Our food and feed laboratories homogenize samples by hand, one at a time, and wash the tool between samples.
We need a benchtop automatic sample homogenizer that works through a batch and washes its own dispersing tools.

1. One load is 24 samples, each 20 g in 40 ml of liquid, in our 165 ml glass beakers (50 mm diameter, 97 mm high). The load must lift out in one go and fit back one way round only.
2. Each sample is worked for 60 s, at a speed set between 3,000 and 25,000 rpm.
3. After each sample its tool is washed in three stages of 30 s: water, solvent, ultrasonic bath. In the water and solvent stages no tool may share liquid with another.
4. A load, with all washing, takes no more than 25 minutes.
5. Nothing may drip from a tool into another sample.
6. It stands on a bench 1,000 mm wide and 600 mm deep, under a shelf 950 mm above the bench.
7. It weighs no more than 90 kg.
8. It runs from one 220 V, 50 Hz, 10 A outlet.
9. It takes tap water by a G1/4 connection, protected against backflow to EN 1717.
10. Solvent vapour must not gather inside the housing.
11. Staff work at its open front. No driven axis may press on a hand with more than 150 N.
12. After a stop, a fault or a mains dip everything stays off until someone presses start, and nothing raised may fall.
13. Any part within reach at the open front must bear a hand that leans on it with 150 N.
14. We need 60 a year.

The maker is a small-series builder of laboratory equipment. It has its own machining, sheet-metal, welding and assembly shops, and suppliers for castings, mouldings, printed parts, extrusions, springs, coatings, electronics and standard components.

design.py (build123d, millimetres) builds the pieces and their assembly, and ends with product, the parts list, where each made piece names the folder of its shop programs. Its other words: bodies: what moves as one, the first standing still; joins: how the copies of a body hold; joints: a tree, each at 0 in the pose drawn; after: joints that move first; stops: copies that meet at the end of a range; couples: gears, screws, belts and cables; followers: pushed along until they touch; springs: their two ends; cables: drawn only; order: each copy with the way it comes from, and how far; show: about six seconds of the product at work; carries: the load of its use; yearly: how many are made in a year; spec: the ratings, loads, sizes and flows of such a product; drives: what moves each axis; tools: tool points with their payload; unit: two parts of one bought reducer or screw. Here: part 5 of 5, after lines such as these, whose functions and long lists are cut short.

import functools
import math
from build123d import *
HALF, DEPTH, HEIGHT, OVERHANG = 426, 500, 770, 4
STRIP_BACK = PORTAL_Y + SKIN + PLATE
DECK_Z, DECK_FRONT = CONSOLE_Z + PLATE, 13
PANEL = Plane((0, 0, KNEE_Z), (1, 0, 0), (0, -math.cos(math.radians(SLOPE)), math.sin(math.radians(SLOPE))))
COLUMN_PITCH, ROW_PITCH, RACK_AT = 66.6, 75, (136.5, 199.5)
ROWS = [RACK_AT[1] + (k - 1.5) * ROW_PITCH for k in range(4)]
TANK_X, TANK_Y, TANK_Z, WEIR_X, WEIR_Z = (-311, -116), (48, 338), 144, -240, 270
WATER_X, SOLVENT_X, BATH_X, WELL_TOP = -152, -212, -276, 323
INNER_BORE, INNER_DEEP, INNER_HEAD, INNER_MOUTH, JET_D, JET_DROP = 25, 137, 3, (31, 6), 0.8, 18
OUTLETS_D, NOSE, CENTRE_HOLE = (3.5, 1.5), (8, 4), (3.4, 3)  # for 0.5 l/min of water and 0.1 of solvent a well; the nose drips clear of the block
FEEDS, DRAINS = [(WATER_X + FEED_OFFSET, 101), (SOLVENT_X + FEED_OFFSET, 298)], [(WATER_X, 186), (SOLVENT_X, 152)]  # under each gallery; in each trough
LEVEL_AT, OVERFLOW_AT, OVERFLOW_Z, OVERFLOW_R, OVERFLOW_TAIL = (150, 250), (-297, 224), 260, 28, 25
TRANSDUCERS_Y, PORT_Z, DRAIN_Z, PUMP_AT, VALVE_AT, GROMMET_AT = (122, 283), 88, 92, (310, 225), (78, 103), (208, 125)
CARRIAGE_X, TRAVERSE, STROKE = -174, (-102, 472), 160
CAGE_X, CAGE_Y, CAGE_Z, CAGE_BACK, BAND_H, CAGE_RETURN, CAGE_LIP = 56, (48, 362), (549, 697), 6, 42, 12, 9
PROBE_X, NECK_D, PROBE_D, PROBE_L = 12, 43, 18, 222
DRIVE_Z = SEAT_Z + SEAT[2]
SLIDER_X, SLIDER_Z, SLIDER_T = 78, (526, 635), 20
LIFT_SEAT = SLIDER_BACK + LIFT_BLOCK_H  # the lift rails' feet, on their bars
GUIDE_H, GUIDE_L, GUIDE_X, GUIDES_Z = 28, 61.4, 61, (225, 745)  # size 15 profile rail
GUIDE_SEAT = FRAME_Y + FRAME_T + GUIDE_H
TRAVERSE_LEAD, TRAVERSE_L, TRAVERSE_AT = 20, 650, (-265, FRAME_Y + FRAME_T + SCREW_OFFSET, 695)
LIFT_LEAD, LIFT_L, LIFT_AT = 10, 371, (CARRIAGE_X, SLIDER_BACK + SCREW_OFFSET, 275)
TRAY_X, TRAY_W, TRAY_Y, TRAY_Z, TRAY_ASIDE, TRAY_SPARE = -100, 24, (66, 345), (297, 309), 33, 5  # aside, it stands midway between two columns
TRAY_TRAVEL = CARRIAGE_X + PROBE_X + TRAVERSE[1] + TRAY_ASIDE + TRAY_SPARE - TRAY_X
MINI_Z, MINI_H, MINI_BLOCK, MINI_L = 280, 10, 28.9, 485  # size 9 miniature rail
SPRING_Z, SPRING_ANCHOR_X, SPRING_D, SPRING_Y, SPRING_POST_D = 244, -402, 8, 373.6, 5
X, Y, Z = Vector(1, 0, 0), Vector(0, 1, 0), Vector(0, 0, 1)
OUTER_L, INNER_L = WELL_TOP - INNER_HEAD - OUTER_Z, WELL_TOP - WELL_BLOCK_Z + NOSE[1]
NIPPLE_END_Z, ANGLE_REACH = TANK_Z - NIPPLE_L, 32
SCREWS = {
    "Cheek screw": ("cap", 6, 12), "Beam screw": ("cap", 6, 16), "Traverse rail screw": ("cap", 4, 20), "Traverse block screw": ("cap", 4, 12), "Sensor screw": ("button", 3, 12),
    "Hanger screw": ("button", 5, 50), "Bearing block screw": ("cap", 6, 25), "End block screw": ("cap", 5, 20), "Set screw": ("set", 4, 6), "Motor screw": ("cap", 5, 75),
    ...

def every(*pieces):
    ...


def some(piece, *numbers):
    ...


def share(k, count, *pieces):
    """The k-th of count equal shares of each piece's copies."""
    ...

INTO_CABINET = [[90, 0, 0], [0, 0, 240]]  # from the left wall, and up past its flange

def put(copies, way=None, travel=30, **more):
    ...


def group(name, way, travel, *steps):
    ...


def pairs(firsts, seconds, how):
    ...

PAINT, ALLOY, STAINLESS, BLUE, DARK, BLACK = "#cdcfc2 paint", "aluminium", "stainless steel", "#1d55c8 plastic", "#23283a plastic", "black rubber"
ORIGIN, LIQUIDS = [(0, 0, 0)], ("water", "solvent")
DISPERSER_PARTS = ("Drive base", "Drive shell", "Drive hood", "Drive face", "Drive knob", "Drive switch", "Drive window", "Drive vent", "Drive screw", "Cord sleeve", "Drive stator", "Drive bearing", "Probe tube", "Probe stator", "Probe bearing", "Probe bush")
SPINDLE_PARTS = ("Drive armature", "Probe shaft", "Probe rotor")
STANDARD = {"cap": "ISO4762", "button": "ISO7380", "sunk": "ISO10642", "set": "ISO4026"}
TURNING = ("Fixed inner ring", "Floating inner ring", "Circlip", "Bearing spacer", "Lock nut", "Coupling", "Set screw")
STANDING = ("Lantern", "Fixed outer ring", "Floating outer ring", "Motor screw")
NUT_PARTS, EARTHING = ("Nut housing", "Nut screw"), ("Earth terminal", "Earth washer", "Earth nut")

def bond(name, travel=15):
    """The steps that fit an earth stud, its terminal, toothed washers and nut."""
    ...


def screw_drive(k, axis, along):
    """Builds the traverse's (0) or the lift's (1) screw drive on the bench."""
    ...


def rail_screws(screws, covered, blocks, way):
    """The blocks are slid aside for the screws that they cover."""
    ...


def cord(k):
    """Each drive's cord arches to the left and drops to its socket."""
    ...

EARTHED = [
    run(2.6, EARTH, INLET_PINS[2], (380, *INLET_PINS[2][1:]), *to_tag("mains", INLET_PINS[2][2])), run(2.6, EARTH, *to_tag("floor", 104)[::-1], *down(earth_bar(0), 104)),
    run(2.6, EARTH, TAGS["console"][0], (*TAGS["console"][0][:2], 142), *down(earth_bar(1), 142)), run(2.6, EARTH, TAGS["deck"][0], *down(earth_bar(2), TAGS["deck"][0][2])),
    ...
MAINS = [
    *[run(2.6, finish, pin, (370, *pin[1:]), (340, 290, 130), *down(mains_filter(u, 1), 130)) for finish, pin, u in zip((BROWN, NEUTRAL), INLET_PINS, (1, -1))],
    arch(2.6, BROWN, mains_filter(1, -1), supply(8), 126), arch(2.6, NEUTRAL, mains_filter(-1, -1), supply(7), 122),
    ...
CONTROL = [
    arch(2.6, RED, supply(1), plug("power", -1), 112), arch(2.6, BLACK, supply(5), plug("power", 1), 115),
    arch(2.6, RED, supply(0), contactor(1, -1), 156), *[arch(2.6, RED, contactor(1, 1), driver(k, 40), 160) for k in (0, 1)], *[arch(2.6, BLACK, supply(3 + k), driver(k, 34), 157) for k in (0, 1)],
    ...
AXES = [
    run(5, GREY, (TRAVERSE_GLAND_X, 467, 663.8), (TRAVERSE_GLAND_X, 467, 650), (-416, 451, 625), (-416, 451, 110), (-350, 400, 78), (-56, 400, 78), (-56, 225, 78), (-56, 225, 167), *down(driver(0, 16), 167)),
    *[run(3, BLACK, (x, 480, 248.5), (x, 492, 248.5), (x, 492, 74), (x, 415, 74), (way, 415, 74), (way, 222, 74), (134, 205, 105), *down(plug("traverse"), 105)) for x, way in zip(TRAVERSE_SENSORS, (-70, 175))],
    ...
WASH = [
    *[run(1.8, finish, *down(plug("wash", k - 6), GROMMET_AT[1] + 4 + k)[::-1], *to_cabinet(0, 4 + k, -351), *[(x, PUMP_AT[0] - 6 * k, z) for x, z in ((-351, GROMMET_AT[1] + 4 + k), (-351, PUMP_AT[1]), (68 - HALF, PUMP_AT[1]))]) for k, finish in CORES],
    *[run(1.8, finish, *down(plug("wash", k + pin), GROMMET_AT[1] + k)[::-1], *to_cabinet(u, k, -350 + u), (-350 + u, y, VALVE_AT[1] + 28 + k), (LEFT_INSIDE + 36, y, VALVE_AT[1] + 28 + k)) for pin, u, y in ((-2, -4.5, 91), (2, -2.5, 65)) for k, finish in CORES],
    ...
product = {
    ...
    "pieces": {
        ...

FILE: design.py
        **{piece: {"bought": name} for name, pieces in {
            "BEARING 6001": ("Fixed inner ring", "Fixed outer ring"), "BEARING 6000": ("Floating inner ring", "Floating outer ring"),
            "ISO4035 M12x1": ("Lock nut", "Bulkhead nut", "Probe nut"), "ISO4035 M16x1.5": ("Drain nut",), "ISO4032 M4": ("Strip nut", "Earth nut", "Pump nut"), "ISO2338 5x16": ("Beam pin",), "ISO7089 M3": ("Carrier washer",), "STANDOFF M3x8": ("Display standoff",),
            "CLINCH M6": ("Cheek nut",), "CLINCH M4": ("Top nut", "Floor nut", "Portal nut", "Socket nut", "Hatch nut", "Arm nut"), "CLINCH M3": ("Wall nut",), "STUD M4x10": ("Strip stud", "Earth stud"),
            "STANDOFF M4x14": ("Cover standoff",), "STANDOFF M3x10": ("Board standoff", "Tray pin")}.items() for piece in pieces},
        # the screws of the carriage and the head, the set screws, the lock nuts, the pump's nuts and the rack's cones go in with thread locker
        **{piece: {"bought": f"{STANDARD[head]} M{m}x{length}", "material": "stainless steel A2", "finish": STAINLESS} for piece, (head, m, length) in SCREWS.items()},
    },
    "bodies": {
        "frame": ["Floor-1"],
        "traverse rotor": every("Traverse screw", "Traverse motor shaft") + share(0, 2, *TURNING),
        "carriage": every("Carriage plate", "Traverse block", "Traverse block screw", "Traverse nut", "Housing screw", "Lift bar", "Lift rail", "Lift rail screw", "Lift bearing block", "Lift end block", "Bearing block screw", "End block screw", "Lift motor", "Carriage box", "Box screw")
        + every("Chain arm", "Arm screw", "Arm nut", "Conduit clamp", "Conduit nut", "Chain screw", "Chain stay", "Stay screw", "Lead clip", "Pair clip", "Clip screw")
        + share(0, 2, *NUT_PARTS) + share(1, 2, *STANDING, "Chain end", "Loop end", "Loop screw", "Cable clip", "Buffer", "Limit sensor", "Sensor screw"),
        "lift rotor": every("Lift screw", "Lift motor shaft") + share(1, 2, *TURNING),
        "head": every("Slider", "Slider screw", "Lift block", "Lift block screw", "Lift nut", "Stop rod", "Tray cam", "Cam screw", "Cage front", "Cage floor", "Cage band", "Cage back", "Cage screw", "Drive seat", "Seat screw", "Clamp screw", "Socket rail", "Socket screw", "Socket nut", "Plug", "Chain lug", "Lug screw", *DISPERSER_PARTS)
        + share(1, 2, *NUT_PARTS) + share(0, 2, "Loop end", "Loop screw", "Cable clip") + [every(piece)[-1] for piece in ("Weld stud", "Contact washer", *EARTHING)],
        **{f"spindle {k + 1}": share(k, 4, *SPINDLE_PARTS) for k in range(4)},
        "tray": every("Tray block", "Tray carrier", "Drip tray", "Carrier screw", "Carrier washer", "Cam shoe", "Shoe screw", "Tray stud") + ["Spring post-2"],
    },
    "joins": [
        # TIG seams and stitch welds; studs and pins are set with a stud gun
        *pairs(every("Cross channel", "Floor", "Weld nut"), ["Plinth-1"], "weld"), ["Cabinet front-1", "Cabinet back-1", "weld"], *pairs(every("Console left", "Console right"), ["Console front-1"], "weld"),
        *pairs(every("Tank left", "Tank right", "Weir", "Divider", "Cabinet top", "Nipple", "Overflow pipe", "Drain pipe", "Block post") + ["Spigot-1"], ["Tank shell-1"], "weld"), *pairs(every("Tank left", "Tank right"), ["Cabinet top-1"], "weld"),
        *pairs(every("Fill spout", "Cistern", "Pump stud"), ["Tank left-1"], "weld"), *pairs(every("Cistern side", "Standpipe") + ["Spigot-2"], ["Cistern-1"], "weld"),
        *pairs(every("Gusset"), 2 * ["Left cheek-1"] + 2 * ["Right cheek-1"], "weld"), *pairs(every("Cage front", "Cage back"), ["Cage floor-1"], "weld"), *pairs(every("Cage front", "Cage back"), ["Cage band-1"], "weld"),
        *pairs(every("Weld stud"), every("Floor", "Right cheek", "Portal", "Console right", "Deck", "Cabinet front", "Tank left", "Cage floor"), "weld"),
        ["Canopy-1", "Console right-1", "weld"], ["Tray stud-1", "Tray carrier-1", "weld"], *pairs(every("Rack pin"), ["Deck-1"], "weld"),
        # self-clinching parts: the sheet flows into an undercut of each shank, which is drawn plain
        *pairs(every("Cheek nut", "Floor nut", "Board standoff"), ["Floor-1"], "press"), *pairs(every("Earth stud"), every("Floor", "Rear cover", "Low strip"), "press"),
        *pairs(every("Cover standoff", "Portal nut"), 2 * (3 * ["Left cheek-1"] + 3 * ["Right cheek-1"]), "press"), *pairs(every("Socket nut"), ["Cage floor-1"], "press"),
        *pairs(every("Strip stud"), ["Portal-1"], "press"), *pairs(every("Tray pin"), ["Low strip-1"], "press"), *pairs(every("Display standoff"), ["Console front-1"], "press"),
        *pairs(every("Top nut"), 2 * ["Cabinet front-1"] + ["Console front-1", "Console left-1", "Console front-1", "Console right-1"], "press"), *pairs(every("Wall nut"), 2 * ["Cabinet back-1"] + 2 * ["Console right-1"], "press"),
        *pairs(every("Hatch nut"), 2 * ["Portal-1"] + 4 * ["Cabinet back-1"], "press"), *pairs(every("Arm nut"), ["Chain arm-1"], "press"),
        *pairs(every("Beam pin"), 2 * ["Lower beam-1"] + 2 * ["Upper beam-1"], "press"), *pairs(every("Tray buffer"), every("Tray pin"), "press"),
        *pairs(every("Floating inner ring"), every("Traverse screw", "Lift screw"), "press"),  # on journals ground to k5, drawn at their nominal size
        *pairs(every("Outer sleeve"), ["Well block-1"], "snap"), *pairs(every("Inner sleeve", "Solvent sleeve"), every("Outer sleeve"), "rests"), ["Drip tray-1", "Tray carrier-1", "rests"], *pairs(every("Circlip"), every("Traverse screw", "Lift screw"), "snap"),
        *pairs(every("Trim tape", "Edge guard"), ["Low strip-1"], "glue"), ["Deck seal-1", "Deck-1", "glue"], ["Strip trim-1", "Trim tape-1", "glue"], ["Keypad-1", "Bezel-1", "glue"], *pairs(every("Transducer"), ["Tank shell-1"], "glue"),
        *pairs(every("Drive base"), ["Drive seat-1"], "clamp"), ["Grommet-1", "Cabinet front-1", "snap"],
        *pairs(every("Plug"), ["Socket rail-1"], "press"),  # pushed in and locked by their coupling rings
        *pairs(every("Cup seat"), ["Rack shelf-1"], "snap"), *pairs(every("Cup ring"), ["Rack shelf-2"], "snap"), *pairs(every("Cup"), every("Cup seat"), "rests"), *pairs(every("Rack foot"), ["Deck-1"], "rests"),
    ],

    "joints": [
        {"name": "traverse", "type": "slide", "on": "frame", "moves": "carriage", "at": [CARRIAGE_X, GUIDE_SEAT - 10, GUIDES_Z[1]], "axis": [1, 0, 0], "range": list(TRAVERSE)},
        {"name": "traverse rotor", "type": "hinge", "on": "frame", "moves": "traverse rotor", "at": list(TRAVERSE_AT), "axis": [1, 0, 0]},
        {"name": "lift", "type": "slide", "on": "carriage", "moves": "head", "at": [CARRIAGE_X, LIFT_SEAT, sum(SLIDER_Z) / 2], "axis": [0, 0, 1], "range": [-STROKE, 0], "after": {"traverse": WATER_X - CARRIAGE_X - PROBE_X}},
        {"name": "lift rotor", "type": "hinge", "on": "carriage", "moves": "lift rotor", "at": list(LIFT_AT), "axis": [0, 0, 1]},
        *[{"name": f"spindle {k + 1}", "type": "hinge", "on": "head", "moves": f"spindle {k + 1}", "at": [CARRIAGE_X + PROBE_X, y, DRIVE_Z], "axis": [0, 0, 1]} for k, y in enumerate(ROWS)],
        {"name": "drip tray", "type": "slide", "on": "frame", "moves": "tray", "at": [TRAY_X, STRIP_BACK + 5, MINI_Z], "axis": [1, 0, 0], "range": [0, TRAY_TRAVEL]},
    ],
    "stops": [
        {"joint": "traverse", "at": TRAVERSE[0], "between": ["Traverse nut-1", "Buffer-1"]}, {"joint": "traverse", "at": TRAVERSE[1], "between": ["Nut housing-1", "Buffer-2"]},
        {"joint": "lift", "at": -STROKE, "between": ["Stop rod-1", "Buffer-3"]}, {"joint": "lift", "at": 0, "between": ["Nut housing-2", "Buffer-4"]},
        {"joint": "drip tray", "at": 0, "between": ["Tray block-1", "Tray buffer-1"]}, {"joint": "drip tray", "at": TRAY_TRAVEL, "between": ["Tray block-1", "Tray buffer-2"]},
    ],
    "couples": [
        {"follows": "traverse rotor", "drive": "traverse", "ratio": -360 / TRAVERSE_LEAD, "between": ["Traverse screw-1", "Traverse nut-1"], "unit": True},
        {"follows": "lift rotor", "drive": "lift", "ratio": -360 / LIFT_LEAD, "between": ["Lift screw-1", "Lift nut-1"], "unit": True},
    ],
    "followers": [{"joint": "drip tray", "between": ["Cam shoe-1", "Tray cam-1"], "toward": -1}],
    "springs": [{"copy": "Tray spring-1", "from": ["frame", [SPRING_ANCHOR_X + SPRING_POST_D / 2, SPRING_Y, SPRING_Z]], "to": ["tray", [TRAY_X - SPRING_POST_D / 2, SPRING_Y, SPRING_Z]]}],
    # Through screws of 90 % efficiency. rated: the 0.35 N m that the steppers pull at up to 300 rpm; peak: their holding torque of 0.5, over which they slip.
    # Both are cut by the drivers' current, to 70 % on the traverse and 90 % on the lift.
    "drives": [
        {"joint": "traverse", "by": ["Traverse motor-1", "Traverse motor shaft-1"], "rated": 69, "peak": 99, "speed": 100},
        {"joint": "lift", "by": ["Lift motor-1", "Lift motor shaft-1"], "rated": 178, "peak": 255, "speed": 40, "brake": True},
        *[{"joint": f"spindle {k}", "by": [f"Drive stator-{k}", f"Drive armature-{k}"], "rated": 0.09, "peak": 0.3, "speed": 150000} for k in range(1, 5)],
    ],
    "tools": [{"on": f"Probe stator-{k + 1}", "at": [CARRIAGE_X + PROBE_X, y, DRIVE_Z - PROBE_L], "payload_kg": 0.06} for k, y in enumerate(ROWS)],  # a probe carries nothing; it works 20 g of sample in 40 ml
    # Rails: 220 V 10 A from the fused, switched inlet through the filter; 24 V 8.8 A from the supply; 5 V 1 A from the board's converter.
    # The inlet's earth has a stud of its own in the floor. Floor, supply, generator, console, deck, cabinet, tank, strip, portal, gantry, rear cover and head each have a lead, from bare metal to a terminal of its own on the earth bar.
    # The board's 24 V passes the mushroom stop button and the break contact of the front stop button (second from the right), then the start button (the rightmost) or the contactor's holding contact.
    # From there it feeds brake, pumps, valves and the contactor's coil, which the board switches.
    # So the contactor closes only under a finger on start, and drops with either stop button, a mains dip, a fault or the end of each run; the brake falls with it, and the wells run empty.
    # The contactor feeds the dispersers and the generator (220 V) and both stepper drivers (24 V).
    # Spindles 1 to 4, 1.8 A each: plain mains, 3 x 1.5 mm2 through drag chain, conduit, carriage box, the lift's chain and socket rail. Each holds its own speed; the board sets it and reads it back by RS-485, on a pair that goes the same way.
    # Traverse motor, held at 2 A: driver 1 (4.2 A), 4 x 0.5 mm2 down the left cheek. Lift motor, held at 2.5 A: driver 2, 4 x 0.5 mm2 through the drag chain.
    # The steppers run without encoders: each driver senses its motor's load, and its stall output stops the run when the head meets something or steps are lost.
    # Lift brake, 0.2 A, and the two lift sensors: the board's carriage plug, through the drag chain. Traverse sensors: its traverse plug.
    # Solvent pump 0.35 A, rinse pump 0.4 A and two water valves of 0.2 A each: its wash plug; the level switch: its level plug; all through the grommet. Transducers: the generator, which the board enables. Fan 0.1 A: its fan plug.
    # Buttons, keypad and display, 5 V: the plugs on the board's front edge.
    # The cistern's valve opens 4 s before the rinse pump starts; the standpipe takes the 0.5 l/min that is over.
    # Hoses and leads go on the tank before it is lowered in; their other ends are joined through the service hatch.
    "cables": [*[cord(k) for k in range(4)], *EARTHED, *MAINS, *CONTROL, *AXES, *WASH],
    "order": [
        *group("base", None, 0, put("Plinth-1"), put(every("Weld nut"), Z), put(every("Cross channel"), Z, 40),
               *group("floor", Z, 30, put("Floor-1"), put(every("Cheek nut", "Floor nut", "Board standoff"), -Z), *[bond(name)[0] for name in ("mains", "floor")]), put(every("Foot"), -Z)),
        put("Chain end-1", Z), put(every("Unit screw")[-2:], Z, 50),
        *group("left cheek", Z, 30, put("Left cheek-1"), put(share(0, 2, "Gusset"), X), put(share(0, 2, "Cover standoff"), -Y), put(share(0, 2, "Portal nut"), X, 10)),
        *group("right cheek", Z, 30, put("Right cheek-1"), put(share(1, 2, "Gusset"), -X), put(share(1, 2, "Cover standoff"), -Y), put(share(1, 2, "Portal nut"), -X, 10), *bond("cheek")),
        put(every("Cheek screw"), Z),
        *group("lower guide", -Y, 60, put("Lower beam-1"), put(share(0, 2, "Beam pin"), Y), put(share(0, 2, "Traverse rail", "Traverse block"), -Y), *rail_screws(share(0, 2, "Traverse rail screw"), (2, 4), share(0, 2, "Traverse block"), -Y), put(share(0, 2, "Limit sensor"), Z), put(share(0, 2, "Sensor screw"), Z)),
        *group("upper guide", -Y, 130, put("Upper beam-1"), put(share(1, 2, "Beam pin"), Y), put(share(1, 2, "Traverse rail", "Traverse block"), -Y), *rail_screws(share(1, 2, "Traverse rail screw"), (2, 4), share(1, 2, "Traverse block"), -Y),
               *group("traverse drive", -Z, 30, *screw_drive(0, "Traverse", X)), put(every("Hanger screw"), Z, 60)),
        put(some("Beam screw", 1, 3, 5, 6, 7, 8), Y),
        *group("carriage", -Y, 60, put("Carriage plate-1"), put(every("Lift bar"), -Y), put(every("Lift rail"), -Y), put(every("Lift rail screw"), -Y, 40), put(every("Lift block"), Z, 170),
               *group("lift drive", -Y, 80, *screw_drive(1, "Lift", Z), put("Stop rod-1", -Z)),
               put(every("Bearing block screw", "End block screw"), Y), put(share(1, 2, "Limit sensor"), Y), put(share(1, 2, "Sensor screw"), Y),
               *group("chain arm", -Z, 30, put("Chain arm-1"), put(every("Arm nut"), Z), put("Conduit clamp-1", Z), put("Conduit nut-1", -Z), put("Chain end-2", -Z), put(every("Chain screw"), -Z)), put(every("Arm screw"), -Y),
               *group("chain stay", -X, 50, put("Chain stay-1"), put(["Loop end-2", "Cable clip-2"], -X), put(share(1, 2, "Loop screw") + ["Clip screw-1"], -X)), put(every("Stay screw", "Lead clip", "Pair clip"), Y), put(every("Clip screw")[1:], Y),
               *group("slider", -Y, 40, put("Slider-1"), put("Tray cam-1", Y), put(every("Cam screw"), Y)), put(every("Slider screw", "Lift block screw"), -Y)),
        put(every("Traverse block screw", "Housing screw"), -Y), put(some("Beam screw", 2, 4), Y), put("Carriage box-1", -Y, 50), put(every("Box screw"), -Y),
        *group("chain lug", -Y, 40, put("Chain lug-1"), put("Loop end-1", -X), put(share(0, 2, "Loop screw"), -X)), put("Cable clip-1", Z), put(every("Lug screw"), Z),
        *group("portal", -Y, 140, put("Portal-1"), put(every("Strip stud"), -Y), put(every("Hatch nut")[:2], -Z), *bond("portal"),
               *group("strip", Y, 30, put("Low strip-1"), put(every("Tray pin"), -Y), put(every("Tray buffer"), Y), *bond("strip"), put(every("Tray rail", "Tray block"), Y), *rail_screws(every("Tray rail screw"), (0,), every("Tray block"), Y),
                      put("Trim tape-1", -Y), put("Strip trim-1", -Y), put(every("Edge guard"), -Z),
                      *group("tray carrier", Y, 30, put("Tray carrier-1"), put("Tray stud-1", Z), put("Spring post-2", -Y), put("Cam shoe-1", -Y), put("Shoe screw-1", -Y)),
                      put(every("Carrier washer"), Y), put(every("Carrier screw"), Y), put("Spring post-1", Y), put("Tray spring-1", -Z)),
               put(every("Strip nut"), Y)),
        put("Drip tray-1", Z, 15),
        put(share(0, 2, "Portal screw"), -X), put(share(1, 2, "Portal screw"), X),
        *bond("mains")[1:], *bond("floor")[1:],
        put(every("Supply", "Stepper driver", "Generator", "Mains filter", "Contactor", "Earth bar", "Controller board"), Z, 80),
        put(every("Supply screw"), -Z, 45), put(every("Unit screw")[:-2] + every("Board screw"), Z, 80),
        *group("console", Z, 110, put("Console front-1"), put("Console left-1", -X), put("Console right-1", X), put("Canopy-1", X), *bond("console"), put(every("Top nut")[2:], -Z), put(every("Display standoff"), PANEL.z_dir), put(share(1, 2, "Wall nut"), -X),
               put("Inlet-1", X, 40), put(every("Inlet screw"), X), put(every("Fan frame", "Fan rotor"), -X), put(every("Fan screw"), X), put("Stop button-1", X, 40), put("Stop nut-1", -X, 40),
               *[put(share(k, 9, "Button body", "Button"), PANEL.z_dir, 40) for k in range(9)], put(every("Button nut"), -PANEL.z_dir, 40),
               put("Bezel-1", PANEL.z_dir), put(every("Bezel screw"), PANEL.z_dir), put("Display-1", -PANEL.z_dir), put(every("Display screw"), -PANEL.z_dir), put(every("Keypad", "Keypad window", "Key"), PANEL.z_dir)),
        put(share(1, 2, "Foot screw"), Z, 120),
        *group("cabinet", -Y, 380, put("Cabinet front-1"), put("Cabinet back-1", Y), *bond("cabinet", 90), put(every("Top nut")[:2], -Z), put(share(0, 2, "Wall nut"), path=INTO_CABINET), put(every("Hatch nut")[2:], path=[INTO_CABINET[0], [0, 40, 0], INTO_CABINET[1]]), put("Pump-1", -X, 80), put(every("Pump screw"), -X),
               put("Water valve-1", X), put(every("Valve screw"), -X), put(["Bulkhead-1"] + every("Drain cock", "Drain bulkhead"), -X, 40), put(every("Bulkhead nut")[:2] + every("Drain nut"), path=INTO_CABINET)),
        put(share(0, 2, "Foot screw"), Z, 260), put("Grommet-1", X, 12), *group("deck", Z, 30, put("Deck-1"), put(every("Rack pin"), Z), *bond("deck"), put(every("Rack cone"), Z), put("Deck seal-1", (-1, 1, 0), 10)),
        {"group": "tank", "steps": [put("Tank shell-1"), put(every("Block post", "Weir", "Divider"), Z, 180), put("Tank left-1", -X), put("Tank right-1", X), put(["Spigot-1"] + every("Nipple", "Drain pipe"), -Z), put("Overflow pipe-1", -Z, 140),
               put(every("Fill spout", "Pump stud"), -X), *group("cistern", -X, 30, put("Cistern-1"), put("Spigot-2", -Y), put("Standpipe-1", -Z, 60), put("Cistern side-1", -X)), put("Cabinet top-1", Z), *bond("tank"),
               *[step for k in range(len(FEEDS)) for step in group(f"feed stem {k + 1}", Z, 180, put(f"Feed stem-{k + 1}"), *[put(ring, way) for ring, way in zip(share(k, 2, "Stem seal"), (-Z, Z))])],
               *group("wells", Z, 180, put("Well block-1"), put(share(0, 2, "Gallery plug"), -Y), put(share(1, 2, "Gallery plug"), Y), put(every("Outer sleeve"), Z)),
               put(every("Block washer"), Z, 140), put(every("Well block screw"), Z, 180), put(every("Transducer", "Feed elbow"), -Z),
               *group("level probe", X, 30, put("Level probe-1"), put("Probe seal-1", -X)), put("Probe nut-1", -X),
               put("Bulkhead-2", Y, 120), put("Bulkhead nut-3", -Y), put("Rinse pump-1", -X), put(every("Pump nut"), -X)]},
        put("@tank", path=[[0, 0, 100], [0, -8, 0], [0, 0, 145]]),
        put(every("Top screw"), Z), put("Service panel-1", -X), put(every("Hatch screw")[2:], -X),
        *[step for k, sleeve in enumerate(every("Inner sleeve", "Solvent sleeve")) for step in group(f"inner sleeve {k + 1}", Z, 160, put(sleeve), put(f"Head seal-{k + 1}", -Z, 150), put(f"Foot seal-{k + 1}", -Z))],
        *group("cage", -Y, 30, put("Cage floor-1"), put("Cage front-1", -Y), put("Cage back-1", Y), put("Cage band-1", X), *bond("cage"), put(every("Socket nut"), X, 10),
               *group("seat", Z, 150, put("Drive seat-1"), put(every("Clamp screw"), X, 50)), put(every("Seat screw"), -Z), put("Socket rail-1", -X), put(every("Socket screw"), -X)),
        put(every("Cage screw"), -Y), *[put(share(k, 4, *DISPERSER_PARTS, *SPINDLE_PARTS), Z, 500) for k in range(4)], put(every("Plug"), Z),
        *group("rear cover", Y, 30, put("Rear cover-1"), *bond("cover")), put(every("Cover screw"), Y), put("Top cover-1", Z), put(every("Hatch screw")[:2], Z),
        *group("rack", Z, 35, put("Rack shelf-1"), put(every("Cup seat"), Z), put(every("Rack post"), Z), put(every("Rack foot") + every("Rack screw")[10:], -Z),
               *group("upper shelf", Z, 30, put("Rack shelf-2"), put(every("Cup ring"), Z)), put(every("Rack screw")[:10], Z)),
        put(every("Cup"), Z, 70),
    ],
    "show": [
        {"move": {"traverse": RACK_AT[0] + COLUMN_PITCH / 2 - CARRIAGE_X - PROBE_X}, "seconds": 1.4}, {"move": {"lift": 6 - STROKE}, "seconds": 0.9},
        {"move": {"lift": 35 - STROKE, **{f"spindle {k}": 1440 for k in range(1, 5)}}, "seconds": 0.6}, {"move": {"lift": 6 - STROKE, **{f"spindle {k}": 2880 for k in range(1, 5)}}, "seconds": 0.6},
        {"move": {"lift": 0}, "seconds": 0.8}, {"move": {"traverse": WATER_X - CARRIAGE_X - PROBE_X}, "seconds": 1.2},
        {"move": {"lift": 20 - STROKE, **{f"spindle {k}": 4320 for k in range(1, 5)}}, "seconds": 0.8}, {"move": {"lift": 0}, "seconds": 0.7},
    ],
    "carries": [{"on": every("Rack shelf")[:1], "newtons": 55}],  # 24 full cups
    "spec": {"size": [None, DEPTH, None], "grams": 70000, "volts": 220, "watts": 1900,
             "loads": [{"on": "Cage front-1", "newtons": 150, "way": [0, 0, -1], "at": [CARRIAGE_X, CAGE_Y[0] + 1, CAGE_Z[1]]}, {"on": "Deck-1", "newtons": 200, "way": [0, 0, -1], "at": [*RACK_AT, DECK_Z]}],  # a hand that leans
             "flows": [*[{"of": liquid, "bar": bar, "in": [*feed, NIPPLE_END_Z + 2], "out": [x, y, WELL_TOP - JET_DROP], "bore": JET_D} for liquid, bar, feed, x in zip(LIQUIDS, (0.2, 0.1), FEEDS, (WATER_X, SOLVENT_X)) for y in ROWS[::3]],
                       *[{"of": liquid, "bar": 0.01, "in": [x, ROWS[-1], WELL_TOP - JET_DROP], "out": [x, ROWS[-1], WELL_TOP - INNER_L + 1], "bore": d} for liquid, x, d in zip(LIQUIDS, (WATER_X, SOLVENT_X), OUTLETS_D)],
                       *[{"of": liquid, "bar": 0.02, "in": [x, y, z - 2], "out": [x - OVERFLOW_R - OVERFLOW_TAIL + 2, y, DRAIN_Z], "bore": 10}
                         for liquid, (x, y), z in zip((*LIQUIDS, "water"), (*DRAINS, OVERFLOW_AT), (TANK_Z, TANK_Z, OVERFLOW_Z))]]},
}
